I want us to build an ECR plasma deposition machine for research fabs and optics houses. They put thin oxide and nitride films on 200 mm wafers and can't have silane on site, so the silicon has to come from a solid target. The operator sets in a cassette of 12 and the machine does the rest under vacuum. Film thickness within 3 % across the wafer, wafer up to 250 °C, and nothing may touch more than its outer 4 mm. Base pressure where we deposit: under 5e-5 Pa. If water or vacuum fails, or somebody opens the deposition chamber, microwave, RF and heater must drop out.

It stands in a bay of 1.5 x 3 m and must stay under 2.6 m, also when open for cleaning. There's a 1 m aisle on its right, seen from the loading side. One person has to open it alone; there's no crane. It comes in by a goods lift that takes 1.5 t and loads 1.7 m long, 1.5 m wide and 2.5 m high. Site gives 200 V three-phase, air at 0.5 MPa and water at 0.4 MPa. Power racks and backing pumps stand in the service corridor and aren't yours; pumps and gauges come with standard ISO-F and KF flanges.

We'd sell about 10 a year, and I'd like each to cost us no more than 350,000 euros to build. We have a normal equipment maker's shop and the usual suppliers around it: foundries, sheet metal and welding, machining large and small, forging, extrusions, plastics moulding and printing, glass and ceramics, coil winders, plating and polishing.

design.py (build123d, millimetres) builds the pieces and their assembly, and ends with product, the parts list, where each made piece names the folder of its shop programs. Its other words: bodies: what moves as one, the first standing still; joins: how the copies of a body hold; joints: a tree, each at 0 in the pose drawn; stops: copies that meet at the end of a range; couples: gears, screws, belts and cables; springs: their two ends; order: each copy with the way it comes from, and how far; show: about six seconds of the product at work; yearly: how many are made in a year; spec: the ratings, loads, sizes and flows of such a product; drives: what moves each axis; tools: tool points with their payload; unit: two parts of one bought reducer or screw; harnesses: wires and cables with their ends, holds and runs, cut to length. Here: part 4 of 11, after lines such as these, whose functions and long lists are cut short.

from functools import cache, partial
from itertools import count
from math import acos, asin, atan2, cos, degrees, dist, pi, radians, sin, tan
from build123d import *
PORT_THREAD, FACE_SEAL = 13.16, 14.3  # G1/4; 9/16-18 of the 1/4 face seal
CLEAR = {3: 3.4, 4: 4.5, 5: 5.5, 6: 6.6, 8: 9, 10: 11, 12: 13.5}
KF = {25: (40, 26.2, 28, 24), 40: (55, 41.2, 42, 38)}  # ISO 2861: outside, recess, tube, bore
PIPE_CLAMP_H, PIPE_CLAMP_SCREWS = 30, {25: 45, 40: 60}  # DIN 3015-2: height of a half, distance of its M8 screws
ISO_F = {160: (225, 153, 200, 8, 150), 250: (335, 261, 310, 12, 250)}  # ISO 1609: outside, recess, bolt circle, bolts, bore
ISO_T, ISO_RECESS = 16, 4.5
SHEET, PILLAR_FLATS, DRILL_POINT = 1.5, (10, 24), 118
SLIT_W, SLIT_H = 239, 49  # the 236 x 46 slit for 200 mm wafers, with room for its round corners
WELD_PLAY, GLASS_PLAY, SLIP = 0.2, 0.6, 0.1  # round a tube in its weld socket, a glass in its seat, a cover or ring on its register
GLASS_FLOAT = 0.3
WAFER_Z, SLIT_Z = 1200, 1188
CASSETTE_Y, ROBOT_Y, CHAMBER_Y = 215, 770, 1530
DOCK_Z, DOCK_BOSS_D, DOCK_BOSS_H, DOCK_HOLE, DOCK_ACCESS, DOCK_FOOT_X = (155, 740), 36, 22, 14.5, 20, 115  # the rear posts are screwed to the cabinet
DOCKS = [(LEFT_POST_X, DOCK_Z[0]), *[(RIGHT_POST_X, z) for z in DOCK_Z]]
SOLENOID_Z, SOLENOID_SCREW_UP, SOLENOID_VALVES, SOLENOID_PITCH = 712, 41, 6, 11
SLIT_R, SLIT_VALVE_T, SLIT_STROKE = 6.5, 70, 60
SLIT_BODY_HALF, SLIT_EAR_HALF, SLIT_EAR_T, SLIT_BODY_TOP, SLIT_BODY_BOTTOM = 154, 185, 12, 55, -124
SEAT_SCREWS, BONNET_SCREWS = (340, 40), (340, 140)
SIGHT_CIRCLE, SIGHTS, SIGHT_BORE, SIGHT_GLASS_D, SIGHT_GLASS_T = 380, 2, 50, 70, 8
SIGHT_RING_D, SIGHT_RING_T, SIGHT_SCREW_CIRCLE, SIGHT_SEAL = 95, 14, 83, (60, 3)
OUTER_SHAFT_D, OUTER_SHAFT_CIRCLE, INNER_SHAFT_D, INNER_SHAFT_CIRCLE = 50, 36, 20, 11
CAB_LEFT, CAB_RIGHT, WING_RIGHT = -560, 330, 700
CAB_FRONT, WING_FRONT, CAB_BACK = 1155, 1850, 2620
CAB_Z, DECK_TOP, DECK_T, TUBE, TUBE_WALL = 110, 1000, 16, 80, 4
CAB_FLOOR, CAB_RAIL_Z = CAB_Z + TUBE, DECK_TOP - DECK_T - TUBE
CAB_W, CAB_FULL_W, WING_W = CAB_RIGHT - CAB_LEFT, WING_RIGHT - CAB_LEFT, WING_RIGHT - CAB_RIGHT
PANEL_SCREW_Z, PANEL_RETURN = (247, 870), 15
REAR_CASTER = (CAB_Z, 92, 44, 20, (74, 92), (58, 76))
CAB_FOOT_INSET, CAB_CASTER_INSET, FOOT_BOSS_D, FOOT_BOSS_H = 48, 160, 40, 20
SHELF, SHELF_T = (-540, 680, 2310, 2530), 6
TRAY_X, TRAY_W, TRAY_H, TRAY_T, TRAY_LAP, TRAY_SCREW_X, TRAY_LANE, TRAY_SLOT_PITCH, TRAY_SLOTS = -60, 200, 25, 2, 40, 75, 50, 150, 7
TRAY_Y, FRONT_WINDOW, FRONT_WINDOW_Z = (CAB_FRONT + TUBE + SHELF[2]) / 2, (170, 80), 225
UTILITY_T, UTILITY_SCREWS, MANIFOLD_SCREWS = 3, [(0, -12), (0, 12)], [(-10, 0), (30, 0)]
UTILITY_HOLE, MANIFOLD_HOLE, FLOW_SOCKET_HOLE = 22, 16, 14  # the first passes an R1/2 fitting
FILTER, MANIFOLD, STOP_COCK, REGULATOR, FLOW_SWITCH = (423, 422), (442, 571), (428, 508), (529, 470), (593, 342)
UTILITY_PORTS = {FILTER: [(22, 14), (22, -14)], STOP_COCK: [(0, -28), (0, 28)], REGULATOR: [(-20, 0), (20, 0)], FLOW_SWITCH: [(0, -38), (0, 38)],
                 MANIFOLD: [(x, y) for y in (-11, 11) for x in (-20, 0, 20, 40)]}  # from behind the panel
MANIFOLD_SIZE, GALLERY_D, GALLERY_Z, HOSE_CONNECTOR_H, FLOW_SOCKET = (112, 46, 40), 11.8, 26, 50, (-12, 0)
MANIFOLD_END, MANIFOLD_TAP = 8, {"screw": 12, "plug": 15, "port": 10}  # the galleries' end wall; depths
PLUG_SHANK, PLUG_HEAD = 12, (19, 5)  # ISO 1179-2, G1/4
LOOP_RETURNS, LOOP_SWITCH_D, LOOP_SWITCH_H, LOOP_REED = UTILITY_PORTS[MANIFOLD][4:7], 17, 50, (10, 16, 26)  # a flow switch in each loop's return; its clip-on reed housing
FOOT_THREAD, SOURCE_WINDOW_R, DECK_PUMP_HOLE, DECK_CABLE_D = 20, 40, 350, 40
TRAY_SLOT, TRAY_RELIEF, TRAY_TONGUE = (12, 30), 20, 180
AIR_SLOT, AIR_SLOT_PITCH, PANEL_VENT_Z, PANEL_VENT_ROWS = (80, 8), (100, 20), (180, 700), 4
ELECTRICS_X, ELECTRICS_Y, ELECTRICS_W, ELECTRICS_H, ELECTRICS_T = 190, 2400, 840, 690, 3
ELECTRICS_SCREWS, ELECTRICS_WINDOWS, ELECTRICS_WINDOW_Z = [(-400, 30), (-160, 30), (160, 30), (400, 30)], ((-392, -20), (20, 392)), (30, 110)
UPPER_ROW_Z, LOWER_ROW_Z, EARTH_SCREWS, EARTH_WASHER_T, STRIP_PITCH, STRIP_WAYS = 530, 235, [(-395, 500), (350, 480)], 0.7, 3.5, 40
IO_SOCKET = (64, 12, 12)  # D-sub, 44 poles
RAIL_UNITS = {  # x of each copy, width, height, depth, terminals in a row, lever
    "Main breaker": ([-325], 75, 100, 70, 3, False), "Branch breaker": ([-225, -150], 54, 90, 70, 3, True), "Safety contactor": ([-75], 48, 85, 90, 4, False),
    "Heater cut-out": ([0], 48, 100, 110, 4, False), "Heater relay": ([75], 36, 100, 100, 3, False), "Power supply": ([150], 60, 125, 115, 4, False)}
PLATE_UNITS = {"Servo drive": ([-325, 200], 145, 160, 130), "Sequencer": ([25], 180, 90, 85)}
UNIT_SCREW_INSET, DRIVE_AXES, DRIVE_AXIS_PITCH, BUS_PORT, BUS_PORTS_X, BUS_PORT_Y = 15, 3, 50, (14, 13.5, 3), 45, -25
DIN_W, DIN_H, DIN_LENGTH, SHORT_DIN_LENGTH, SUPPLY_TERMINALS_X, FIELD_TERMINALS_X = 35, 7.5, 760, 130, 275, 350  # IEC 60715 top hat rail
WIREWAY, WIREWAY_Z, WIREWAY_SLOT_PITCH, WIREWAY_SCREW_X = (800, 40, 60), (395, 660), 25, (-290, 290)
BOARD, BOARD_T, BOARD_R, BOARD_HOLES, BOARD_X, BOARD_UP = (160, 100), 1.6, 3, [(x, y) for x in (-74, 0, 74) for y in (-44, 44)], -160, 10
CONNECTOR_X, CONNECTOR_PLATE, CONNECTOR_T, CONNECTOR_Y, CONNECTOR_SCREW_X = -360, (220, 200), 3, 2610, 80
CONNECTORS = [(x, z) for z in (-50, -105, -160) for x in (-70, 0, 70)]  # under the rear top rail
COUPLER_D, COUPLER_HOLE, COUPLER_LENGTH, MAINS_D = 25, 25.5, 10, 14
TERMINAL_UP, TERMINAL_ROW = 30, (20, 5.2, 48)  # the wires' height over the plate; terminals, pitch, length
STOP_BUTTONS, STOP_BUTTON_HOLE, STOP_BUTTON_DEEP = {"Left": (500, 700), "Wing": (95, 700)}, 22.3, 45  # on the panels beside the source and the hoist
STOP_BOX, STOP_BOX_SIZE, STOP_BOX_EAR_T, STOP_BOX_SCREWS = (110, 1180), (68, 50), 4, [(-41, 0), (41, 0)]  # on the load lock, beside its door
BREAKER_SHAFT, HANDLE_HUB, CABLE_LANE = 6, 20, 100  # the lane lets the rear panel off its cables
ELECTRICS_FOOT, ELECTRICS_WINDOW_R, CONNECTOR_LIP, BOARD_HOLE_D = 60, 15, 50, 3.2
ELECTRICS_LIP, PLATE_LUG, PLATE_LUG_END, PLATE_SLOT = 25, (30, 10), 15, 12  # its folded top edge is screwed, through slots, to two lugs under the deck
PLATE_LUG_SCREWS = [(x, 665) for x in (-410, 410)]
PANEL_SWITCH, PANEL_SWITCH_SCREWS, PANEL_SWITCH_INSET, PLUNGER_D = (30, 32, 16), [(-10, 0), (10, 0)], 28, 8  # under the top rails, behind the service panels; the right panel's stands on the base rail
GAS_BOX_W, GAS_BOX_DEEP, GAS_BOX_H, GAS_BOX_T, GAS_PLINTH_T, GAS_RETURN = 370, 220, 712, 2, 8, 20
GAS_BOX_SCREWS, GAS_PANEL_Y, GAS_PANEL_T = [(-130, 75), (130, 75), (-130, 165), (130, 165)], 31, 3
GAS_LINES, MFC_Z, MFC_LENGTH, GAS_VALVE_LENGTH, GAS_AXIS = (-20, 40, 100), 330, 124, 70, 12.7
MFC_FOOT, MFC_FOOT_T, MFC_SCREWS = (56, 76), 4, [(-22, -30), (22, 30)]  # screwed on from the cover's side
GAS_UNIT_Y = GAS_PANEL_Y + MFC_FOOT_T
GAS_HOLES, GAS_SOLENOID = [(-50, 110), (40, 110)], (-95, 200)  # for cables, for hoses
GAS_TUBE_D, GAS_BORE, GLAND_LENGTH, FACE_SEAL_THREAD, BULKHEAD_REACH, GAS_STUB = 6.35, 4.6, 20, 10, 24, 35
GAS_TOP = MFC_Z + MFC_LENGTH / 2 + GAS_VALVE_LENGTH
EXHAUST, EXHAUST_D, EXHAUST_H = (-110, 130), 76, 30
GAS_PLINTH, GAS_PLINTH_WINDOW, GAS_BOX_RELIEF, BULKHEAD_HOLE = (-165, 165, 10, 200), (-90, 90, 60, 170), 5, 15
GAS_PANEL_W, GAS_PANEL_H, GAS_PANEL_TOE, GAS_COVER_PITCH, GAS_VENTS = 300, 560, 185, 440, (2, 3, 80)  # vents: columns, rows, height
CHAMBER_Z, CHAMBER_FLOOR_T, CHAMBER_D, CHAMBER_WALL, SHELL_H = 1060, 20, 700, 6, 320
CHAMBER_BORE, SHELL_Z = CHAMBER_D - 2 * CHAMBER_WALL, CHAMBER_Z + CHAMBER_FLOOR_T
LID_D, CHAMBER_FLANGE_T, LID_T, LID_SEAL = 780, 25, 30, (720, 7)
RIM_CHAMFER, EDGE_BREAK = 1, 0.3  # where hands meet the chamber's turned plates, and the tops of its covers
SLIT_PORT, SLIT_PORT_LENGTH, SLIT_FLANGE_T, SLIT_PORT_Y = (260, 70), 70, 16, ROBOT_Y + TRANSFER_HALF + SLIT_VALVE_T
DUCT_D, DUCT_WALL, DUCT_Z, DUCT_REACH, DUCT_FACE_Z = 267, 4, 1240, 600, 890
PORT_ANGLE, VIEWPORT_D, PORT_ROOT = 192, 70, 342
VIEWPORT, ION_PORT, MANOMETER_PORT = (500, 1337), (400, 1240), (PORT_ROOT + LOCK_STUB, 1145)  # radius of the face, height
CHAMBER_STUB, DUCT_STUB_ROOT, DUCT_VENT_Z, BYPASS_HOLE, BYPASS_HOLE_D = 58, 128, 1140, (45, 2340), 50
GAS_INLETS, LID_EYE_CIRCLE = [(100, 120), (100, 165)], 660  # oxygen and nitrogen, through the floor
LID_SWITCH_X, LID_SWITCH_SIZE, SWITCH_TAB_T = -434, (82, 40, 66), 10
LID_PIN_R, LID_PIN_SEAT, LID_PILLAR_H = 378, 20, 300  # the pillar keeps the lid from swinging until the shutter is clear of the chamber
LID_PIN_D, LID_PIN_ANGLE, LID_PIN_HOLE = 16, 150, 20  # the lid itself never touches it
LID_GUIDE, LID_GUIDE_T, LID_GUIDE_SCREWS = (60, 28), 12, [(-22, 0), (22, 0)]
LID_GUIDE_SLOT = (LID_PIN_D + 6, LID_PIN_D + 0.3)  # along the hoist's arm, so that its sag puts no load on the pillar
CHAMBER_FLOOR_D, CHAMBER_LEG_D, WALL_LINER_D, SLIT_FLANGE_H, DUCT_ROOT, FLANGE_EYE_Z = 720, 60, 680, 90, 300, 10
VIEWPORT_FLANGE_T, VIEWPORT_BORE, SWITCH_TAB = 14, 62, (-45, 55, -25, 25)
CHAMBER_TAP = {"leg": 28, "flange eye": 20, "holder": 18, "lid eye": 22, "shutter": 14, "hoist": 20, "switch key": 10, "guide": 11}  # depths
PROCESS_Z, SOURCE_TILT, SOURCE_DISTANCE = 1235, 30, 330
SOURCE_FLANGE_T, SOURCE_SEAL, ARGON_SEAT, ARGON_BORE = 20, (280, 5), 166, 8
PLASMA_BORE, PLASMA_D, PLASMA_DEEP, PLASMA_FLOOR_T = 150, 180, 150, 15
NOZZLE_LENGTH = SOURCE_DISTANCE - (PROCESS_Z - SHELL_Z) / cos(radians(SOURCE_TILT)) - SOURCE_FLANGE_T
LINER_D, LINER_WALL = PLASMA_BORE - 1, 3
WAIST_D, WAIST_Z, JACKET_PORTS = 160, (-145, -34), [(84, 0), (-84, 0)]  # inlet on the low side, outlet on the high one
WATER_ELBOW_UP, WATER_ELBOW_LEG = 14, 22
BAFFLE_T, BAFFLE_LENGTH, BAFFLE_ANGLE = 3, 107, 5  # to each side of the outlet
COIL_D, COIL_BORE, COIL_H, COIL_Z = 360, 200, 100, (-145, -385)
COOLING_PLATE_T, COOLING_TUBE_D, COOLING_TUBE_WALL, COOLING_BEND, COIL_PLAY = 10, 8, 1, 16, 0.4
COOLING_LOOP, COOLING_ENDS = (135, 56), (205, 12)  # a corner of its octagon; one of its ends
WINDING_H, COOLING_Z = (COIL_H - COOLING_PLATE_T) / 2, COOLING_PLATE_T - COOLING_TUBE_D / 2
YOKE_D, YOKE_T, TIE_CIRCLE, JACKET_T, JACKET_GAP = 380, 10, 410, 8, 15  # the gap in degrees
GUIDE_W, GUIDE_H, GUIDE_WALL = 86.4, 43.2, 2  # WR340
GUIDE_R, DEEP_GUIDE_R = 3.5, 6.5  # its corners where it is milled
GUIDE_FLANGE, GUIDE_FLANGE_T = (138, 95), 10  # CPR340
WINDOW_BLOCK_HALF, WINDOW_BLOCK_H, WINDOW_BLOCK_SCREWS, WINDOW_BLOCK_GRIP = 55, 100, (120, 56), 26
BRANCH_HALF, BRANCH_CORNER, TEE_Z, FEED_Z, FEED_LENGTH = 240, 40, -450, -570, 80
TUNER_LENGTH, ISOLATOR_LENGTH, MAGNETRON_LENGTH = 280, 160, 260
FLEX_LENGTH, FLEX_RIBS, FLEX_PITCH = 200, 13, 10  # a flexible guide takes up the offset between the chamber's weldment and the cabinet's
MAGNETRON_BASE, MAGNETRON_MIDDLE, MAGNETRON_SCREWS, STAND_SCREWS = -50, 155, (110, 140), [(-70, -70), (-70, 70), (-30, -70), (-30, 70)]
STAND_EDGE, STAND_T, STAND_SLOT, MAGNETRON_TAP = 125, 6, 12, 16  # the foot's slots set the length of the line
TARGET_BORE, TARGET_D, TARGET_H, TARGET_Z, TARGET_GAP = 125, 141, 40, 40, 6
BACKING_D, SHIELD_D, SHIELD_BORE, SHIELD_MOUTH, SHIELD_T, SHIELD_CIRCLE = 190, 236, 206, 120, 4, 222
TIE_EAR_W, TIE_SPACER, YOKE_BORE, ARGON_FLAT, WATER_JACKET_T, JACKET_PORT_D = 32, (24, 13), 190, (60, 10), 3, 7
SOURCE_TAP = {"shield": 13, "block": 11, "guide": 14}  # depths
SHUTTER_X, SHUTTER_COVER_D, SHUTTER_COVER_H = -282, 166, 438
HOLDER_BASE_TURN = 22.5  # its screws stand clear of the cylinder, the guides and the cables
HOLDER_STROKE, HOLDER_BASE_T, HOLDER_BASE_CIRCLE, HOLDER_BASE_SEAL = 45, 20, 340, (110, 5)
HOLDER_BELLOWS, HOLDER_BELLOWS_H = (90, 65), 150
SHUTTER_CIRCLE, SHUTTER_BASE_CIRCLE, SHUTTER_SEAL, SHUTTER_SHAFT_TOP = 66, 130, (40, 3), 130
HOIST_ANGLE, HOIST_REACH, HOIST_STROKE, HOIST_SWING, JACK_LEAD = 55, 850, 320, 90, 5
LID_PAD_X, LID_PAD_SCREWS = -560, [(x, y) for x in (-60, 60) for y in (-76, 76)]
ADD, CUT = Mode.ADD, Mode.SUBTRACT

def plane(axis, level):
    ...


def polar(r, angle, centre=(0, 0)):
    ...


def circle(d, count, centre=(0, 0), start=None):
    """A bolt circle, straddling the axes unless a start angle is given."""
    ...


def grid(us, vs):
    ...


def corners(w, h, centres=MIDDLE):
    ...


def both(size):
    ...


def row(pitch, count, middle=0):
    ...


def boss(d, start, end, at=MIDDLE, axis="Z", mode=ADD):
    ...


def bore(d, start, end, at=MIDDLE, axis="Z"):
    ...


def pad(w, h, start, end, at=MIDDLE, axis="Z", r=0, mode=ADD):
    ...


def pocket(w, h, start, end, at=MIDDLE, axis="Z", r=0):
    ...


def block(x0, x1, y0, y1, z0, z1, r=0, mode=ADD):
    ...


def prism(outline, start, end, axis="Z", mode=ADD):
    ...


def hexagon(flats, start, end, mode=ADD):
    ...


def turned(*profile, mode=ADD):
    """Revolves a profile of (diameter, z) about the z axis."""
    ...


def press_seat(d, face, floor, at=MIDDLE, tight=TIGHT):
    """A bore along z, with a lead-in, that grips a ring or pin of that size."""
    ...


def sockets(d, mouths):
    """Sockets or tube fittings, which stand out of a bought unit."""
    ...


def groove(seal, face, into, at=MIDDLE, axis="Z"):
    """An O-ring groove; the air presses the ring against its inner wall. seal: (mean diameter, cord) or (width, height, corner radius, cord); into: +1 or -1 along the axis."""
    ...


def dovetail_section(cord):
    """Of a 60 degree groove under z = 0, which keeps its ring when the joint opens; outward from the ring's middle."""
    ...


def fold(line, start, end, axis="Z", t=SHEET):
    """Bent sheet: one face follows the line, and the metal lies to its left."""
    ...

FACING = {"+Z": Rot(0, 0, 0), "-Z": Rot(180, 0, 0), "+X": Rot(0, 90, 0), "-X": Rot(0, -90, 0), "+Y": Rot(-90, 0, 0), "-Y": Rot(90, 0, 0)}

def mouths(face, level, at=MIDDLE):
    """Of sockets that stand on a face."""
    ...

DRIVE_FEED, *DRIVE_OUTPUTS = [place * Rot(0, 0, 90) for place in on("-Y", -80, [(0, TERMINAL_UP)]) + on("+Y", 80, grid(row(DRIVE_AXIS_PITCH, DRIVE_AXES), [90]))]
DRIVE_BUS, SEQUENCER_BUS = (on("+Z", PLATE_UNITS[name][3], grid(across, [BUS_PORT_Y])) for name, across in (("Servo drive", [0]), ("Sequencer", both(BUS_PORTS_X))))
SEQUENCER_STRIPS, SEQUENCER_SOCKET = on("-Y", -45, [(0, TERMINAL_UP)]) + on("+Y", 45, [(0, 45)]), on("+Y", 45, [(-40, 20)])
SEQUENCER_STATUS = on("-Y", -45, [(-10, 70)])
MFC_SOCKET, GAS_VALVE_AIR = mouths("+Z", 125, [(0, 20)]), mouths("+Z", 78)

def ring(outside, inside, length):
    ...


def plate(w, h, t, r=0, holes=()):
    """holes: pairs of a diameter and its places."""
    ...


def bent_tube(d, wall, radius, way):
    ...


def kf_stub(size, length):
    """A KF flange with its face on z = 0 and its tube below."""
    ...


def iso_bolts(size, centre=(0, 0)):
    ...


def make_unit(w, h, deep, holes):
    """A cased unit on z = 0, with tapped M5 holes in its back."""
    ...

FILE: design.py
def stand_corner():
    """x, y, z of the magnetron stand's upper bend."""
    x, z = polar(STAND_EDGE, -SOURCE_TILT, polar(FEED_Z + MAGNETRON_BASE - SOURCE_DISTANCE, 90 - SOURCE_TILT, (0, PROCESS_Z)))
    return x, CHAMBER_Y + FEED_LENGTH + GUIDE_FLANGE_T + FLEX_LENGTH + TUNER_LENGTH + ISOLATOR_LENGTH + MAGNETRON_MIDDLE, z


def shelf_screws():
    x, y, _ = stand_corner()
    return [(x + u, y + v) for u, v in STAND_SCREWS], [(ELECTRICS_X + u, ELECTRICS_Y + v) for u, v in ELECTRICS_SCREWS]


def make_shelf():
    x0, x1, y0, y1 = SHELF
    with BuildPart() as part:
        block(x0, x1, 0, y1 - y0, 0, SHELF_T)
        bore(6, 0, SHELF_T, [(x, y - y0) for holes in shelf_screws() for x, y in holes])
        bore(5, 0, SHELF_T, [(x, y - y0) for x, y in tray_screws()[1]])
        tie_holes("Shelf")
    return part.part


def tray_screws():
    """Those in the rail's inner face (x, z), and those in the shelf (x, y)."""
    return [grid(row(2 * TRAY_SCREW_X, 2, TRAY_X), [level]) for level in (CAB_FLOOR - TRAY_LAP / 2, SHELF[2] + TRAY_LAP / 2)]


def make_cable_tray():
    """From the front base rail to the shelf; the ties go round the bars between its slots."""
    front, back, (rail, shelf) = CAB_FRONT + TUBE - TRAY_Y, SHELF[2] - TRAY_Y, tray_screws()
    with BuildPart() as part:
        fold([(-TRAY_W / 2, TRAY_H), (-TRAY_W / 2, 0), (TRAY_W / 2, 0), (TRAY_W / 2, TRAY_H)], front + TRAY_RELIEF, back, "Y", TRAY_T)
        fold([(back + TRAY_LAP, TRAY_T), (front, TRAY_T), (front, -TRAY_LAP)], *both(TRAY_TONGUE / 2), "X", TRAY_T)
        pocket(*TRAY_SLOT, 0, TRAY_T, grid(row(TRAY_LANE, 4), row(TRAY_SLOT_PITCH, TRAY_SLOTS)), r=3)
        bore(CLEAR[5], front, front + TRAY_T, [(x - TRAY_X, z - CAB_FLOOR - SHELF_T) for x, z in rail], "Y")
        bore(CLEAR[5], 0, TRAY_T, [(x - TRAY_X, y - TRAY_Y) for x, y in shelf])
    return part.part


def air_slots(start, end, columns, rows, z):
    pocket(*AIR_SLOT, start, end, grid(row(AIR_SLOT_PITCH[0], columns), row(AIR_SLOT_PITCH[1], rows, z)), "Y", r=AIR_SLOT[1] / 2)


def panel_screws(width):
    return grid(both((width - TUBE) / 2), [z - CAB_Z for z in PANEL_SCREW_Z])


def panel(width, vents=0, holes=(), windows=()):
    """Lies on the frame at y = 0, and wraps over the deck and under the base rail. holes, windows: each a size and a place."""
    top = DECK_TOP - CAB_Z + SHEET
    with BuildPart() as part:
        fold([(PANEL_RETURN, -SHEET), (0, -SHEET), (0, top), (PANEL_RETURN, top)], *both(width / 2 - PANEL_RETURN - 2), "X")
        block(*both(width / 2), -SHEET, 0, SHEET, top - 2 * SHEET)
        bore(CLEAR[5], -SHEET, 0, panel_screws(width), "Y")
        pocket(REAR_CASTER[4][1] + 8, PANEL_RETURN, -2 * SHEET, 0, grid(both(width / 2 - CAB_CASTER_INSET), [PANEL_RETURN / 2 + 2.5]))
        for z in PANEL_VENT_Z if vents else ():
            air_slots(-SHEET, 0, vents, PANEL_VENT_ROWS, z)
        for d, at in holes:
            bore(d, -SHEET, 0, [at], "Y")
        for size, at in windows:
            pocket(*size, -SHEET, 0, [at], "Y", r=10)
    return part.part


def make_front_panel():
    middle = (CAB_LEFT + CAB_RIGHT) / 2
    return panel(CAB_W, holes=[(DOCK_BOSS_D + 10, (x - middle, z - CAB_Z)) for x, z in DOCKS], windows=[(FRONT_WINDOW, (TRAY_X - middle, FRONT_WINDOW_Z - CAB_Z))])


def make_left_panel():
    return panel(CAB_BACK - CAB_FRONT, holes=[(STOP_BUTTON_HOLE, STOP_BUTTONS["Left"])])


def make_right_panel():
    return panel(WING_FRONT - CAB_FRONT)


def make_wing_panel():
    foreline = (CHAMBER_Y + DUCT_REACH - (WING_FRONT + CAB_BACK) / 2, TUBE + PIPE_CLAMP_H)
    return panel(CAB_BACK - WING_FRONT, vents=3, holes=[(KF[40][0] + 3, foreline), (STOP_BUTTON_HOLE, STOP_BUTTONS["Wing"])])


def handle_place():
    """On the rear panel, before the main breaker."""
    return (CAB_LEFT + WING_RIGHT) / 2 - ELECTRICS_X - RAIL_UNITS["Main breaker"][0][0], TUBE + SHELF_T + UPPER_ROW_Z


def make_rear_panel():
    (wide, high), x, z = CONNECTOR_PLATE, (CAB_LEFT + WING_RIGHT) / 2 - CONNECTOR_X, CAB_RAIL_Z + CONNECTORS[4][1] - CAB_Z
    return panel(CAB_FULL_W, 6, [(STOP_BUTTON_HOLE, handle_place())], [((wide - 20, high - 30), (x, z)), ((2 * wide, CABLE_LANE), (x + wide, z))])


def make_breaker_handle():
    """Its hub slides over the breaker's shaft as the panel goes on."""
    with BuildPart() as part:
        boss(22, -HANDLE_HUB, 0)
        pad(66, 66, 0, 10, r=8)
        boss(50, 10, 18)
        pad(16, 62, 18, 36, r=7)
        pocket(BREAKER_SHAFT + SLIP, BREAKER_SHAFT + SLIP, -HANDLE_HUB, 0)
        bore(8, -8, 8, [(-18, 27)], "X")  # for a padlock
    return part.part


def make_main_breaker():
    with BuildPart() as part:
        add(make_rail_unit(*RAIL_UNITS["Main breaker"][1:]))
        pad(BREAKER_SHAFT, BREAKER_SHAFT, RAIL_UNITS["Main breaker"][3], CAB_BACK - ELECTRICS_Y)
    return part.part


def make_stop_button():
    with BuildPart() as part:
        turned((0, -STOP_BUTTON_DEEP), (22, -STOP_BUTTON_DEEP), (22, 0), (30, 0), (30, 12), (20, 12), (20, 18), (40, 18), (40, 26), (28, 32), (0, 32))
    return part.part


def make_stop_box():
    wide, deep = STOP_BOX_SIZE
    with BuildPart() as part:
        pad(wide + 28, 20, 0, STOP_BOX_EAR_T, r=4)
        pad(wide, wide, 0, deep, r=6)
        add(Pos(0, 0, deep) * make_stop_button())
        bore(CLEAR[5], 0, STOP_BOX_EAR_T, STOP_BOX_SCREWS)
    return part.part


def make_panel_switch():
    """Hangs under z = 0; the panel presses its plunger in from -y."""
    wide, deep, high = PANEL_SWITCH
    with BuildPart() as part:
        pad(wide, deep, -high, 0, r=2)
        boss(PLUNGER_D, -PANEL_SWITCH_INSET, 0, [(0, -high / 2)], "Y")
        fillet(part.faces().sort_by(Axis.Y)[0].edges(), 2)
        bore(CLEAR[4], -high, 0, PANEL_SWITCH_SCREWS)
    return part.part


def utility_screws():
    return [(x + u, z + v) for x, z in UTILITY_PORTS for u, v in (MANIFOLD_SCREWS if (x, z) == MANIFOLD else UTILITY_SCREWS)]


def make_utility_panel():
    middle = (CAB_RIGHT + WING_RIGHT) / 2
    with BuildPart() as part:
        block(2 - WING_W / 2, WING_W / 2, -UTILITY_T, 0, TUBE, DECK_TOP - CAB_Z)
        bore(CLEAR[5], -UTILITY_T, 0, panel_screws(WING_W) + [(x - middle, z - CAB_Z) for x, z in utility_screws()], "Y")
        for (x, z), ports in UTILITY_PORTS.items():
            bore(MANIFOLD_HOLE if (x, z) == MANIFOLD else UTILITY_HOLE, -UTILITY_T, 0, [(x + u - middle, z + v - CAB_Z) for u, v in ports], "Y")
        bore(FLOW_SOCKET_HOLE, -UTILITY_T, 0, [(FLOW_SWITCH[0] + FLOW_SOCKET[0] - middle, FLOW_SWITCH[1] - CAB_Z)], "Y")
    return part.part


# The water and air units hang on z = 0, with y upward.
def make_water_filter_head():
    with BuildPart() as part:
        pad(70, 50, 0, 40)
        boss(84, -30, 29, [(0, 52)], "Y")
        chamfer(part.faces().sort_by(Axis.Y)[-1].edges(), 3)
        bore(5, 0, 12, UTILITY_SCREWS)
        bore(8, 0, 58, UTILITY_PORTS[FILTER])
        (x, outlet), (_, inlet) = UTILITY_PORTS[FILTER]
        bore(10, -30, inlet, [(x, 52)], "Y")
        bore(10, -30, outlet + 5, [(0, 52)], "Y")
        bore(7, 0, x, [(outlet, 52)], "X")
    return part.part


def make_water_filter_bowl():
    with BuildPart() as part:
        boss(72, -180, -30, [(0, 52)], "Y")
        boss(86, -210, -180, [(0, 52)], "Y")
        fillet(part.faces().sort_by(Axis.Y)[0].edges(), 12)
        bore(60, -200, -30, [(0, 52)], "Y")
    return part.part


def galleries():
    """Supply below, return above."""
    return [(y, GALLERY_Z) for _, y in UTILITY_PORTS[MANIFOLD][::4]]


def make_water_manifold():
    wide, high, deep = MANIFOLD_SIZE
    with BuildPart() as part:
        pad(wide, high, 0, deep)
        bore(5, 0, MANIFOLD_TAP["screw"], MANIFOLD_SCREWS)
        bore(GALLERY_D, -wide / 2, wide / 2 - MANIFOLD_END, galleries(), "X")
        bore(PORT_THREAD, -wide / 2, MANIFOLD_TAP["plug"] - wide / 2, galleries(), "X")
        bore(10, 0, GALLERY_Z, UTILITY_PORTS[MANIFOLD])
        bore(PORT_THREAD, 0, MANIFOLD_TAP["port"], UTILITY_PORTS[MANIFOLD])
    return part.part


def make_port_plug():
    with BuildPart() as part:
        boss(PORT_THREAD, -PLUG_SHANK, 0)
        boss(PLUG_HEAD[0], 0, PLUG_HEAD[1])
        hexagon(6, -2, PLUG_HEAD[1], CUT)
    return part.part


def make_hose_connector():
    with BuildPart() as part:
        boss(PORT_THREAD, -7, 0)
        boss(15, 0, HOSE_CONNECTOR_H)
        hexagon(7, -7, HOSE_CONNECTOR_H, CUT)
    return part.part


def make_loop_switch():
    """The hose goes into its end; the reed's housing is clipped on toward -y once it is screwed home."""
    wide, out, long = LOOP_REED
    with BuildPart() as part:
        boss(PORT_THREAD, -7, 0)
        boss(15, 0, 2 * UTILITY_T)
        boss(LOOP_SWITCH_D, 2 * UTILITY_T, LOOP_SWITCH_H)
        block(*both(wide / 2), -out, 0, *row(long, 2, LOOP_SWITCH_H / 2))
        bore(7, -7, LOOP_SWITCH_H)
    return part.part


def passage(unit, d, level):
    """Joins the two ports in a unit's back."""
    (x0, y0), (x1, y1) = UTILITY_PORTS[unit]
    chamber = d + 2
    bore(d, 0, level, UTILITY_PORTS[unit])
    pocket(x1 - x0 + chamber, y1 - y0 + chamber, level - 1, level + d, r=chamber / 2)


def make_stop_cock():
    with BuildPart() as part:
        pad(32, 76, 0, 40, r=6)
        boss(12, 40, 60)
        boss(54, 60, 70)
        bore(12, 60, 70, circle(32, 5))
        passage(STOP_COCK, 8, 20)
        bore(5, 0, 12, UTILITY_SCREWS)
    return part.part


def make_air_regulator():
    with BuildPart() as part:
        pad(62, 60, 0, 66, r=6)
        boss(56, -125, -30, [(0, 35)], "Y")
        boss(38, 30, 85, [(0, 35)], "Y")
        boss(42, 66, 84)
        passage(REGULATOR, 8, 30)
        bore(5, 0, 12, UTILITY_SCREWS)
    return part.part


def make_flow_switch():
    with BuildPart() as part:
        add(make_unit(40, 108, 40, UTILITY_SCREWS))
        passage(FLOW_SWITCH, 8, 20)
    return part.part


def make_flow_switch_valve():
    with BuildPart() as part:
        block(-26, 26, -134, -54, 0, 46, r=4)
        boss(26, 46, 66, [(0, -96)])
    return part.part


# ======== Electrics; the units hang on z = 0, with y downward ========
def make_electrics_plate():
    bottom, top = ELECTRICS_WINDOW_Z
    with BuildPart() as part:
        fold([(ELECTRICS_LIP, ELECTRICS_H), (-ELECTRICS_T, ELECTRICS_H), (-ELECTRICS_T, 0), (ELECTRICS_FOOT, 0)], *both(ELECTRICS_W / 2), "X", ELECTRICS_T)
        bore(CLEAR[6], 0, ELECTRICS_T, ELECTRICS_SCREWS)
        for left, right in ELECTRICS_WINDOWS:
            pocket(right - left, top - bottom, -ELECTRICS_T, 0, [((left + right) / 2, (bottom + top) / 2)], "Y", r=ELECTRICS_WINDOW_R)
        for d, holes in ((CLEAR[5], electric_screws()), (4, rail_screws() + wireway_screws()), (6, EARTH_SCREWS), (3, board_screws())):
            bore(d, -ELECTRICS_T, 0, holes, "Y")
        pocket(CLEAR[6], PLATE_SLOT, -ELECTRICS_T, 0, PLATE_LUG_SCREWS, "Y", r=CLEAR[6] / 2)
        tie_holes("Electrics plate")
    return part.part


def make_plate_lug():
    """Its screw's axis on z = 0."""
    top = DECK_TOP - DECK_T - CAB_FLOOR - SHELF_T - PLATE_LUG_SCREWS[0][1]
    with BuildPart() as part:
        pad(*PLATE_LUG, -PLATE_LUG_END, top)
        bore(6, *both(PLATE_LUG[1]), axis="Y")
    return part.part

def unit_screws(name):
    _, wide, high, _ = PLATE_UNITS[name]
    return corners(wide - 2 * UNIT_SCREW_INSET, high - 2 * UNIT_SCREW_INSET)[::3]


def electric_screws():
    return [(x + u, LOWER_ROW_Z - v) for name, (places, *_) in PLATE_UNITS.items() for x in places for u, v in unit_screws(name)]


def rail_screws():
    return grid(din_holes(DIN_LENGTH), [UPPER_ROW_Z]) + grid(din_holes(SHORT_DIN_LENGTH, FIELD_TERMINALS_X), [LOWER_ROW_Z])


def wireway_screws():
    return grid(WIREWAY_SCREW_X, WIREWAY_Z)


def board_screws():
    return [(BOARD_X + x, LOWER_ROW_Z + y) for x, y in BOARD_HOLES]


def din_holes(length, middle=0):
    return row(length - 14, 2, middle) if length < 300 else row(length / 2 - 7, 3, middle)


def make_din_rail(length):
    half = [(13.5, 0), (13.5, DIN_H - 1), (DIN_W / 2, DIN_H - 1), (DIN_W / 2, DIN_H), (12.5, DIN_H), (12.5, 1)]
    with BuildPart() as part:
        prism(half + [(-y, z) for y, z in half[::-1]], *both(length / 2), "X")
        bore(CLEAR[4], 0, 1, grid(din_holes(length), [0]))
    return part.part


def rail_foot(wide):
    """Its claws snap behind the rail's flanges."""
    pocket(wide, DIN_W - 1, 0, DIN_H)
    pocket(wide, DIN_W, DIN_H - 1, DIN_H)


def make_rail_unit(wide, high, deep, poles, lever):
    """Screw terminals above and below, behind a shoulder."""
    terminals = row(wide / poles, poles)
    with BuildPart() as part:
        pad(wide, high, 4, TERMINAL_UP + 18)
        pad(wide, high - 36, 4, deep)
        if lever:
            pad(wide - 12, 8, deep, deep + 10)
        bore(6, TERMINAL_UP + 12, deep, grid(terminals, both(high / 2 - 9)))
        for side in both(1):
            pocket(6, 6, side * high / 2, side * (high / 2 - 2), grid(terminals, [TERMINAL_UP]), "Y")
        rail_foot(wide)
    return part.part


def bus_ports(places):
    """RJ45 jacks."""
    with Locations(*places):
        Box(*BUS_PORT, align=(Align.CENTER, Align.CENTER, Align.MAX), mode=CUT)


def make_servo_drive():
    """The supply above, the bus in front, three motors below."""
    _, wide, high, deep = PLATE_UNITS["Servo drive"]
    with BuildPart() as part:
        add(make_unit(wide, high, deep, unit_screws("Servo drive")))
        with Locations(DRIVE_FEED, *DRIVE_OUTPUTS):
            Box(44, 16, 3, mode=CUT)
        pocket(DRIVE_AXIS_PITCH - 20, 2, deep - 2, deep, grid(row(DRIVE_AXIS_PITCH, DRIVE_AXES), row(6, 12, 35)))
        bus_ports(DRIVE_BUS)
    return part.part


def make_sequencer():
    """A strip of spring terminals and the interlocks' socket above, a strip and the process module's socket below, the bus in front."""
    _, wide, high, deep = PLATE_UNITS["Sequencer"]
    with BuildPart() as part:
        add(make_unit(wide, high, deep, unit_screws("Sequencer")))
        with Locations(*SEQUENCER_STRIPS):
            Box(STRIP_WAYS * STRIP_PITCH, 6, 2, mode=CUT)
        with Locations(*SEQUENCER_SOCKET):
            Box(*IO_SOCKET, mode=CUT)
        with Locations(*SEQUENCER_STATUS):
            Box(33, 12, 3, mode=CUT)
        pocket(1, high, deep - 1, deep, grid(row(30, 5), [0]))
        bus_ports(SEQUENCER_BUS)
    return part.part


def make_terminal_row():
    count, pitch, high = TERMINAL_ROW
    with BuildPart() as part:
        pad(count * pitch + 6, high, 4, TERMINAL_UP + 14)
        pocket(0.6, high, TERMINAL_UP + 12, TERMINAL_UP + 14, grid(row(pitch, count + 1), [0]))
        bore(3.4, TERMINAL_UP + 8, TERMINAL_UP + 14, grid(row(pitch, count), both(12)))
        rail_foot(count * pitch + 6)
    return part.part


def make_wireway():
    length, wide, deep = WIREWAY
    with BuildPart() as part:
        pad(length, wide, 0, deep)
        pocket(length, wide - 3, 2, deep)
        pocket(16, wide, 8, deep, grid(row(WIREWAY_SLOT_PITCH, length // WIREWAY_SLOT_PITCH - 1), [0]))
        pocket(length, 1, deep - 5, deep - 3, grid([0], both(wide / 2)))
        pocket(9, CLEAR[4], 0, 2, grid(WIREWAY_SCREW_X, [0]), r=CLEAR[4] / 2)
    return part.part


def make_wireway_lid():
    length, wide, deep = WIREWAY
    with BuildPart() as part:
        pad(length, wide + 3, deep - 5, deep + 1.5)
        pocket(length, wide - 1, 0, deep)
        pocket(length, wide, deep - 3, deep)
    return part.part


def make_interlock_board():
    return plate(*BOARD, BOARD_T, BOARD_R, [(BOARD_HOLE_D, BOARD_HOLES)])


def make_board_spacer():
    with BuildPart() as part:
        hexagon(5.5, 0, BOARD_UP)
        boss(3, -6, 0)
        bore(3, BOARD_UP - 8, BOARD_UP)
    return part.part


def make_connector_plate():
    """Its outer face on y = 0; it hangs under the rail at z = 0."""
    wide, high = CONNECTOR_PLATE
    with BuildPart() as part:
        fold([(0, -high), (0, 0), (-CONNECTOR_LIP, 0)], *both(wide / 2), "X", CONNECTOR_T)
        bore(CLEAR[6], -CONNECTOR_T, 0, connector_plate_screws())
        bore(COUPLER_HOLE, -CONNECTOR_T, 0, CONNECTORS, "Y")
    return part.part


def connector_plate_screws():
    return grid(both(CONNECTOR_SCREW_X), [CAB_BACK - TUBE / 2 - CONNECTOR_Y])


def make_coupler(d):
    """Screwed into a plate under z = 0, with a socket on each side."""
    with BuildPart() as part:
        hexagon(30, 0, 5)
        boss(COUPLER_D, -COUPLER_LENGTH, 12)
        sockets(d, mouths("+Z", 12) + mouths("-Z", -COUPLER_LENGTH))
    return part.part


def make_cable_gland():
    with BuildPart() as part:
        boss(COUPLER_D, -COUPLER_LENGTH, 10)
        hexagon(30, 0, 5)
        hexagon(29, 10, 22)
        turned((0, 22), (28, 22), (20, 30), (0, 30))
        bore(MAINS_D, -COUPLER_LENGTH, 30)
    return part.part


# ======== Gas box; origin in the middle of its lower front edge ========
def make_gas_plinth():
    with BuildPart() as part:
        block(*GAS_PLINTH, -GAS_PLINTH_T, 0, r=5)
        block(*GAS_PLINTH_WINDOW, -GAS_PLINTH_T, 0, r=10, mode=CUT)
        bore(6, -GAS_PLINTH_T, 0, GAS_BOX_SCREWS)
    return part.part


def gas_cover_screws():
    return grid(both((GAS_BOX_W - GAS_RETURN) / 2 - 2), row(GAS_COVER_PITCH, 2, GAS_BOX_H / 2))


def make_gas_box():
    half, deep = GAS_BOX_W / 2, GAS_BOX_DEEP
    with BuildPart() as part:
        fold([(GAS_RETURN - half, deep), (-half, deep), (-half, 0), (half, 0), (half, deep), (half - GAS_RETURN, deep)], GAS_BOX_RELIEF, GAS_BOX_H - GAS_BOX_RELIEF, t=GAS_BOX_T)
        fold([(deep, GAS_BOX_H), (0, GAS_BOX_H), (0, 0), (deep, 0)], *both(half - GAS_BOX_RELIEF), "X", GAS_BOX_T)
        bore(CLEAR[6], 0, GAS_BOX_T, GAS_BOX_SCREWS)
        bore(40, 0, GAS_BOX_T, GAS_HOLES)
        bore(BULKHEAD_HOLE, GAS_BOX_H - GAS_BOX_T, GAS_BOX_H, gas_axes())
        bore(EXHAUST_D - 2 * SHEET, GAS_BOX_H - GAS_BOX_T, GAS_BOX_H, [EXHAUST])
        bore(4, deep - GAS_BOX_T, deep, gas_cover_screws(), "Y")
    return part.part


def make_gas_box_cover():
    with BuildPart() as part:
        block(*both(GAS_BOX_W / 2), 0, SHEET, 0, GAS_BOX_H)
        bore(CLEAR[4], 0, SHEET, gas_cover_screws(), "Y")
        air_slots(0, SHEET, *GAS_VENTS)
    return part.part


def gas_valve_places():
    return grid(GAS_LINES, row(MFC_LENGTH + GAS_VALVE_LENGTH, 2, MFC_Z))


def gas_screws():
    return [(x + u, MFC_Z - v) for x in GAS_LINES for u, v in MFC_SCREWS]


def make_gas_panel():
    back = GAS_PANEL_Y - GAS_PANEL_T
    with BuildPart() as part:
        fold([(back, GAS_PANEL_H), (back, GAS_BOX_T), (GAS_PANEL_TOE, GAS_BOX_T)], *both(GAS_PANEL_W / 2), "X", GAS_PANEL_T)
        bore(CLEAR[6], 0, GAS_BOX_T + GAS_PANEL_T, GAS_BOX_SCREWS)
        bore(DECK_CABLE_D, 0, GAS_BOX_T + GAS_PANEL_T, GAS_HOLES)
        bore(5, back, GAS_PANEL_Y, grid(row(2 * SOLENOID_SCREW_UP, 2, GAS_SOLENOID[0]), GAS_SOLENOID[1:]), "Y")
        bore(4, back, GAS_PANEL_Y, gas_screws(), "Y")
        tie_holes("Gas panel")
    return part.part


def gas_body(length, body):
    """A body between two 1/4 face seal ends."""
    pad(28, body, 0, 25)
    boss(FACE_SEAL, *both(length / 2), [(0, GAS_AXIS)], "Y")
    bore(GAS_BORE, *both(length / 2), [(0, GAS_AXIS)], "Y")


def make_flow_controller():
    with BuildPart() as part:
        gas_body(MFC_LENGTH, 80)
        pad(*MFC_FOOT, -MFC_FOOT_T, 0, r=3)
        bore(CLEAR[4], -MFC_FOOT_T, 0, MFC_SCREWS)
        pad(28, 76, 25, 125, r=2)
        sockets(12, MFC_SOCKET)
    return part.part


def make_gas_valve():
    """Its nut, toward +y, goes on the flow controller."""
    face, axis = GAS_VALVE_LENGTH / 2, (0, GAS_AXIS)
    with BuildPart() as part:
        prism(circle(22, 6, axis, 0), face - 10, face + FACE_SEAL_THREAD, "Y")
        bore(FACE_SEAL, face, face + FACE_SEAL_THREAD, [axis], "Y")
        gas_body(GAS_VALVE_LENGTH, 28)
        turned((0, 25), (22, 25), (22, 38), (34, 38), (34, 78), (0, 78))
        sockets(9, GAS_VALVE_AIR)
    return part.part


def gas_axes():
    return grid(GAS_LINES, [GAS_UNIT_Y + GAS_AXIS])


def make_face_seal_gland():
    """With its nut and gasket; it seals on z = 0."""
    with BuildPart() as part:
        hexagon(19, -FACE_SEAL_THREAD, 10)
        boss(GAS_TUBE_D, 0, GLAND_LENGTH)
        bore(FACE_SEAL, -FACE_SEAL_THREAD, 0)
        bore(GAS_BORE, 0, GLAND_LENGTH)
    return part.part


def make_gas_bulkhead():
    with BuildPart() as part:
        hexagon(19, 0, 6)
        boss(FACE_SEAL, *both(BULKHEAD_REACH))
        bore(GAS_BORE, *both(BULKHEAD_REACH))
    return part.part


def make_gas_inlet_tube():
    return ring(GAS_TUBE_D, GAS_BORE, GAS_BOX_H - BULKHEAD_REACH - GAS_TOP - 2 * GLAND_LENGTH)


def make_gas_stub():
    """A male 1/4 face seal end, welded on at z = 0."""
    with BuildPart() as part:
        boss(10, 0, GAS_STUB)
        boss(FACE_SEAL, GAS_STUB - FACE_SEAL_THREAD, GAS_STUB)
        hexagon(16, GAS_STUB - FACE_SEAL_THREAD - 8, GAS_STUB - FACE_SEAL_THREAD - 2)
        bore(GAS_BORE, 0, GAS_STUB)
    return part.part


def make_exhaust_collar():
    return ring(EXHAUST_D, EXHAUST_D - 2 * SHEET, EXHAUST_H)


# ======== Process chamber ========
SOURCE = Pos(0, CHAMBER_Y, PROCESS_Z) * Rot(0, SOURCE_TILT, 0) * Pos(0, 0, -SOURCE_DISTANCE)


def side_port(r, z):
    return Rot(0, 0, PORT_ANGLE) * Pos(r, 0, z) * FACING["+X"]


def make_chamber_floor():
    with BuildPart() as part:
        boss(CHAMBER_FLOOR_D, 0, CHAMBER_FLOOR_T)
        chamfer(part.edges().filter_by(GeomType.CIRCLE), RIM_CHAMFER)
        with Locations(Pos(0, -CHAMBER_Y, -CHAMBER_Z) * SOURCE):
            Cylinder((DUCT_D + WELD_PLAY) / 2, 2 * SOURCE_DISTANCE, rotation=(0, 0, 90), mode=CUT)
        bore(GAS_BORE, 0, CHAMBER_FLOOR_T, GAS_INLETS)
    return part.part


def make_chamber_leg():
    with BuildPart() as part:
        boss(CHAMBER_LEG_D, 0, CHAMBER_Z - DECK_TOP)
        bore(12, 0, CHAMBER_TAP["leg"])
    return part.part


def wall_openings(slit, duct, viewport, gauge):
    pocket(*slit, -CHAMBER_D, 0, [(0, SLIT_Z - SHELL_Z)], "Y", r=SLIT_R)
    bore(duct, 0, CHAMBER_D, [(0, DUCT_Z - SHELL_Z)], "Y")
    for d, (_, z) in ((viewport, VIEWPORT), (gauge, ION_PORT), (gauge, MANOMETER_PORT)):
        with Locations(side_port(CHAMBER_D / 2, z - SHELL_Z)):
            Cylinder(d / 2, 60, mode=CUT)


def make_chamber_shell():
    with BuildPart() as part:
        add(ring(CHAMBER_D, CHAMBER_BORE, SHELL_H))
        wall_openings([size + WELD_PLAY for size in SLIT_PORT], DUCT_D + WELD_PLAY, VIEWPORT_D + WELD_PLAY, KF[25][2] + WELD_PLAY)
    return part.part


def make_wall_liner():
    with BuildPart() as part:
        add(ring(WALL_LINER_D, WALL_LINER_D - 2 * SHEET, SHELL_H))
        wall_openings(SLIT_PORT, ISO_F[250][4], SIGHT_BORE, KF[25][3])
    return part.part


def make_chamber_flange():
    with BuildPart() as part:
        boss(LID_D, 0, CHAMBER_FLANGE_T)
        chamfer(part.edges().filter_by(GeomType.CIRCLE), RIM_CHAMFER)
        bore(CHAMBER_BORE, 0, CHAMBER_FLANGE_T)
        turned(*[(LID_SEAL[0] + 2 * r, CHAMBER_FLANGE_T + z) for r, z in dovetail_section(LID_SEAL[1])], mode=CUT)
        press_seat(LID_PIN_D, CHAMBER_FLANGE_T, 0, [polar(LID_PIN_R, LID_PIN_ANGLE)])
        for side in both(1):  # for lifting eyes
            bore(12, side * (LID_D / 2 - CHAMBER_TAP["flange eye"]), side * LID_D, [(0, FLANGE_EYE_Z)], "Y")
    return part.part


def make_slit_port():
    axis = CHAMBER_Y - SLIT_PORT_Y
    with BuildPart() as part:
        pad(2 * SLIT_EAR_HALF, SLIT_FLANGE_H, 0, SLIT_FLANGE_T, axis="Y", r=SLIT_R)
        pad(*SLIT_PORT, 0, SLIT_PORT_LENGTH, axis="Y", r=SLIT_R)
        bore(CHAMBER_BORE, *both(SLIT_PORT[1]), [(0, axis)])
        pocket(SLIT_W, SLIT_H, 0, SLIT_PORT_LENGTH, axis="Y", r=SLIT_R)
        bore(8, 0, SLIT_FLANGE_T, corners(*SEAT_SCREWS), "Y")
    return part.part


def make_pump_duct():
    """Origin in the middle of its mitre; the other end is saddled to the shell."""
    with BuildPart() as part:
        boss(DUCT_D, DUCT_ROOT - DUCT_REACH, DUCT_D, axis="Y")
        bore(DUCT_D - 2 * DUCT_WALL, -DUCT_REACH, DUCT_D, axis="Y")
        bore(CHAMBER_BORE, *both(DUCT_D), [(0, -DUCT_REACH)])
        split(bisect_by=Plane((0, 0, 0), z_dir=(0, -1, 1)), keep=Keep.TOP)
    return part.part


def make_pump_downpipe():
    with BuildPart() as part:
        boss(DUCT_D, DUCT_FACE_Z + ISO_T - DUCT_Z, DUCT_D)
        bore(DUCT_D - 2 * DUCT_WALL, DUCT_FACE_Z - DUCT_Z, DUCT_D)
        bore(KF[25][2] + WELD_PLAY, 0, DUCT_D, axis="Y")
        bore(KF[25][2] + WELD_PLAY, -DUCT_D, 0, [(0, DUCT_VENT_Z - DUCT_Z)], "X")
        split(bisect_by=Plane((0, 0, 0), z_dir=(0, -1, 1)), keep=Keep.BOTTOM)
    return part.part


def make_pump_flange():
    """ISO-F 250."""
    outside, recess, _, _, clear = ISO_F[250]
    with BuildPart() as part:
        add(ring(outside, clear, ISO_T))
        bore(recess, 0, ISO_RECESS)
        bore(CLEAR[10], 0, ISO_T, iso_bolts(250))
    return part.part


def make_source_nozzle():
    with BuildPart() as part:
        add(ring(DUCT_D, DUCT_D - 2 * DUCT_WALL, SOURCE_DISTANCE))
        split(bisect_by=Plane(Pos(0, 0, NOZZLE_LENGTH) * Rot(0, -SOURCE_TILT, 0)), keep=Keep.BOTTOM)
        bore(KF[25][2] + WELD_PLAY, 0, DUCT_D, [(0, TARGET_Z + TARGET_H / 2 - SOURCE_FLANGE_T)], "X")
    return part.part


def make_nozzle_flange():
    with BuildPart() as part:
        add(ring(ISO_F[250][0], ISO_F[250][4], SOURCE_FLANGE_T))
        bore(10, 0, SOURCE_FLANGE_T, iso_bolts(250))
    return part.part


def make_viewport_stub():
    root = PORT_ROOT - VIEWPORT[0]
    with BuildPart() as part:
        turned((SIGHT_BORE, 0), (SIGHT_RING_D, 0), (SIGHT_RING_D, -VIEWPORT_FLANGE_T), (VIEWPORT_D, -VIEWPORT_FLANGE_T), (VIEWPORT_D, root),
               (VIEWPORT_BORE, root), (VIEWPORT_BORE, -VIEWPORT_FLANGE_T), (SIGHT_BORE, -VIEWPORT_FLANGE_T))
        groove(SIGHT_SEAL, GLASS_FLOAT, -1)
        bore(4, -VIEWPORT_FLANGE_T, 0, circle(SIGHT_SCREW_CIRCLE, 4))
    return part.part


def make_chamber_stub():
    return kf_stub(25, CHAMBER_STUB)


def make_switch_tab():
    with BuildPart() as part:
        block(*SWITCH_TAB, -SWITCH_TAB_T, 0, r=5)
        bore(LID_D, -SWITCH_TAB_T, 0, [(-LID_SWITCH_X, 0)])
        bore(CLEAR[5], -SWITCH_TAB_T, 0, UTILITY_SCREWS)
    return part.part


def make_chamber_lid():
    """Its top on z = 0."""
    shutter, pin = (SHUTTER_X, 0), polar(LID_PIN_R, LID_PIN_ANGLE)
    with BuildPart() as part:
        boss(LID_D, -LID_T, 0)
        chamfer(part.edges().filter_by(GeomType.CIRCLE), RIM_CHAMFER)
        bore(HOLDER_BELLOWS[0], -LID_T, 0)
        bore(8, -CHAMBER_TAP["holder"], 0, circle(HOLDER_BASE_CIRCLE, 4, start=HOLDER_BASE_TURN))
        bore(12, -CHAMBER_TAP["lid eye"], 0, circle(LID_EYE_CIRCLE, 3, start=0))  # for lifting eyes
        bore(INNER_SHAFT_D + 6, -LID_T, 0, [shutter])
        bore(LID_PIN_HOLE, -LID_T, 0, [pin])
        bore(6, -CHAMBER_TAP["guide"], 0, [polar(x, HOIST_ANGLE, pin) for x, _ in LID_GUIDE_SCREWS])
        bore(12, -LID_D, CHAMBER_TAP["switch key"] - LID_D / 2, [(0, -LID_T / 2)], "X")
        bore(6, -CHAMBER_TAP["shutter"], 0, circle(SHUTTER_CIRCLE, 4, shutter) + circle(SHUTTER_BASE_CIRCLE, 4, shutter, 0))
        bore(10, -CHAMBER_TAP["hoist"], 0, [polar(y, HOIST_ANGLE + 90, polar(HOIST_REACH + LID_PAD_X + x, HOIST_ANGLE)) for x, y in LID_PAD_SCREWS])
    return part.part


def make_lid_pillar():
    with BuildPart() as part:
        turned((0, -LID_PIN_SEAT), (LID_PIN_D, -LID_PIN_SEAT), (LID_PIN_D, LID_PILLAR_H - 12), (LID_PIN_D / 2, LID_PILLAR_H), (0, LID_PILLAR_H))
    return part.part


def make_lid_guide():
    with BuildPart() as part:
        pad(*LID_GUIDE, 0, LID_GUIDE_T, r=8)
        pocket(*LID_GUIDE_SLOT, 0, LID_GUIDE_T, r=LID_GUIDE_SLOT[1] / 2)
        bore(CLEAR[6], 0, LID_GUIDE_T, LID_GUIDE_SCREWS)
    return part.part


def make_lid_switch_key():
    """Screwed into the lid's rim, 2 from the switch."""
    with BuildPart() as part:
        boss(12, -6, 0)
        hexagon(14, 0, 1)
    return part.part


# ======== ECR source ========
def tie_ears(start, end, hole):
    with BuildSketch(plane("Z", start)) as ears:
        for turn in both(45):
            SlotOverall(TIE_CIRCLE + TIE_EAR_W, TIE_EAR_W, rotation=turn)
    extrude(ears.sketch, end - start)
    bore(hole, start, end, circle(TIE_CIRCLE, 4))


def shield_screws():
    """They leave room for the RF stem on x and the argon on y."""
    return circle(SHIELD_CIRCLE, 4)


def make_source_flange():
    with BuildPart() as part:
        boss(ISO_F[250][0], -SOURCE_FLANGE_T, 0)
        tie_ears(-SOURCE_FLANGE_T, 0, 12)
        bore(PLASMA_BORE, -SOURCE_FLANGE_T, 0)
        groove(SOURCE_SEAL, 0, -1)
        bore(CLEAR[10], -SOURCE_FLANGE_T, 0, iso_bolts(250))
        bore(5, -SOURCE_TAP["shield"], 0, shield_screws())
        bore(ARGON_BORE, 0, ARGON_SEAT, [(0, -SOURCE_FLANGE_T / 2)], "Y")
        pocket(*ARGON_FLAT, -SOURCE_FLANGE_T, 0, [(0, ARGON_SEAT + ARGON_FLAT[1] / 2)])
    return part.part


def make_plasma_chamber():
    """The waist, under the jacket, carries the cooling water."""
    top, bottom, (low, high) = -SOURCE_FLANGE_T, -PLASMA_DEEP - PLASMA_FLOOR_T, WAIST_Z
    with BuildPart() as part:
        turned((0, bottom), (PLASMA_D, bottom), (PLASMA_D, low), (WAIST_D, low), (WAIST_D, high), (PLASMA_D, high), (PLASMA_D, top), (PLASMA_BORE, top), (PLASMA_BORE, -PLASMA_DEEP), (0, -PLASMA_DEEP))
        pocket(GUIDE_W, GUIDE_H, bottom, -PLASMA_DEEP, r=DEEP_GUIDE_R)
        bore(6, bottom, bottom + SOURCE_TAP["block"], corners(*WINDOW_BLOCK_SCREWS))
        bore(JACKET_PORT_D, bottom, low, JACKET_PORTS)
    return part.part


def make_jacket_baffle():
    """Two of them form a channel from the top of the waist to the outlet, so that the water takes the air out with it."""
    return plate(BAFFLE_T, (PLASMA_D - WAIST_D) / 2, BAFFLE_LENGTH)


def make_water_jacket():
    return ring(PLASMA_D + WELD_PLAY + 2 * WATER_JACKET_T, PLASMA_D + WELD_PLAY, PLASMA_DEEP - SOURCE_FLANGE_T)


def make_source_liner():
    with BuildPart() as part:
        add(ring(LINER_D, LINER_D - 2 * LINER_WALL, PLASMA_DEEP - 0.3))
        bore(ARGON_BORE, 0, LINER_D, [(0, PLASMA_DEEP - SOURCE_FLANGE_T / 2)], "Y")  # lets the argon in
    return part.part


def make_water_elbow():
    """Welded on at z = 0; the hose goes into its nut from -y."""
    axis = [(0, WATER_ELBOW_UP)]
    with BuildPart() as part:
        boss(10, 0, WATER_ELBOW_UP)
        pad(12, 12, WATER_ELBOW_UP - 6, WATER_ELBOW_UP + 6, r=1)
        boss(9, -WATER_ELBOW_LEG, 0, axis, "Y")
        boss(13, -WATER_ELBOW_LEG, 10 - WATER_ELBOW_LEG, axis, "Y")
        bore(JACKET_PORT_D, 0, WATER_ELBOW_UP + 4)
        bore(JACKET_PORT_D - 1, -WATER_ELBOW_LEG, 0, axis, "Y")
    return part.part


# Each magnet is potted in a can, from its yoke plate inward: winding, cooling plate, winding, clamp plate.
# No iron lies between the two magnets, so the field is highest at the windows.
def make_magnet_coil():
    return ring(COIL_D, COIL_BORE, WINDING_H)


def cooling_way():
    (a, b), (x, y) = COOLING_LOOP, COOLING_ENDS
    half = [(x, y), (a, y), (a, b), (b, a), (-b, a), (-a, b)]
    return [(u, v, 0) for u, v in half] + [(u, -v, 0) for u, v in half[::-1]]


def make_cooling_tube():
    return bent_tube(COOLING_TUBE_D, COOLING_TUBE_WALL, COOLING_BEND, cooling_way())


def cooling_groove():
    with BuildLine(Plane.XY.offset(COOLING_Z), mode=Mode.PRIVATE) as path:
        FilletPolyline(*cooling_way(), radius=COOLING_BEND)
    return path.wire()
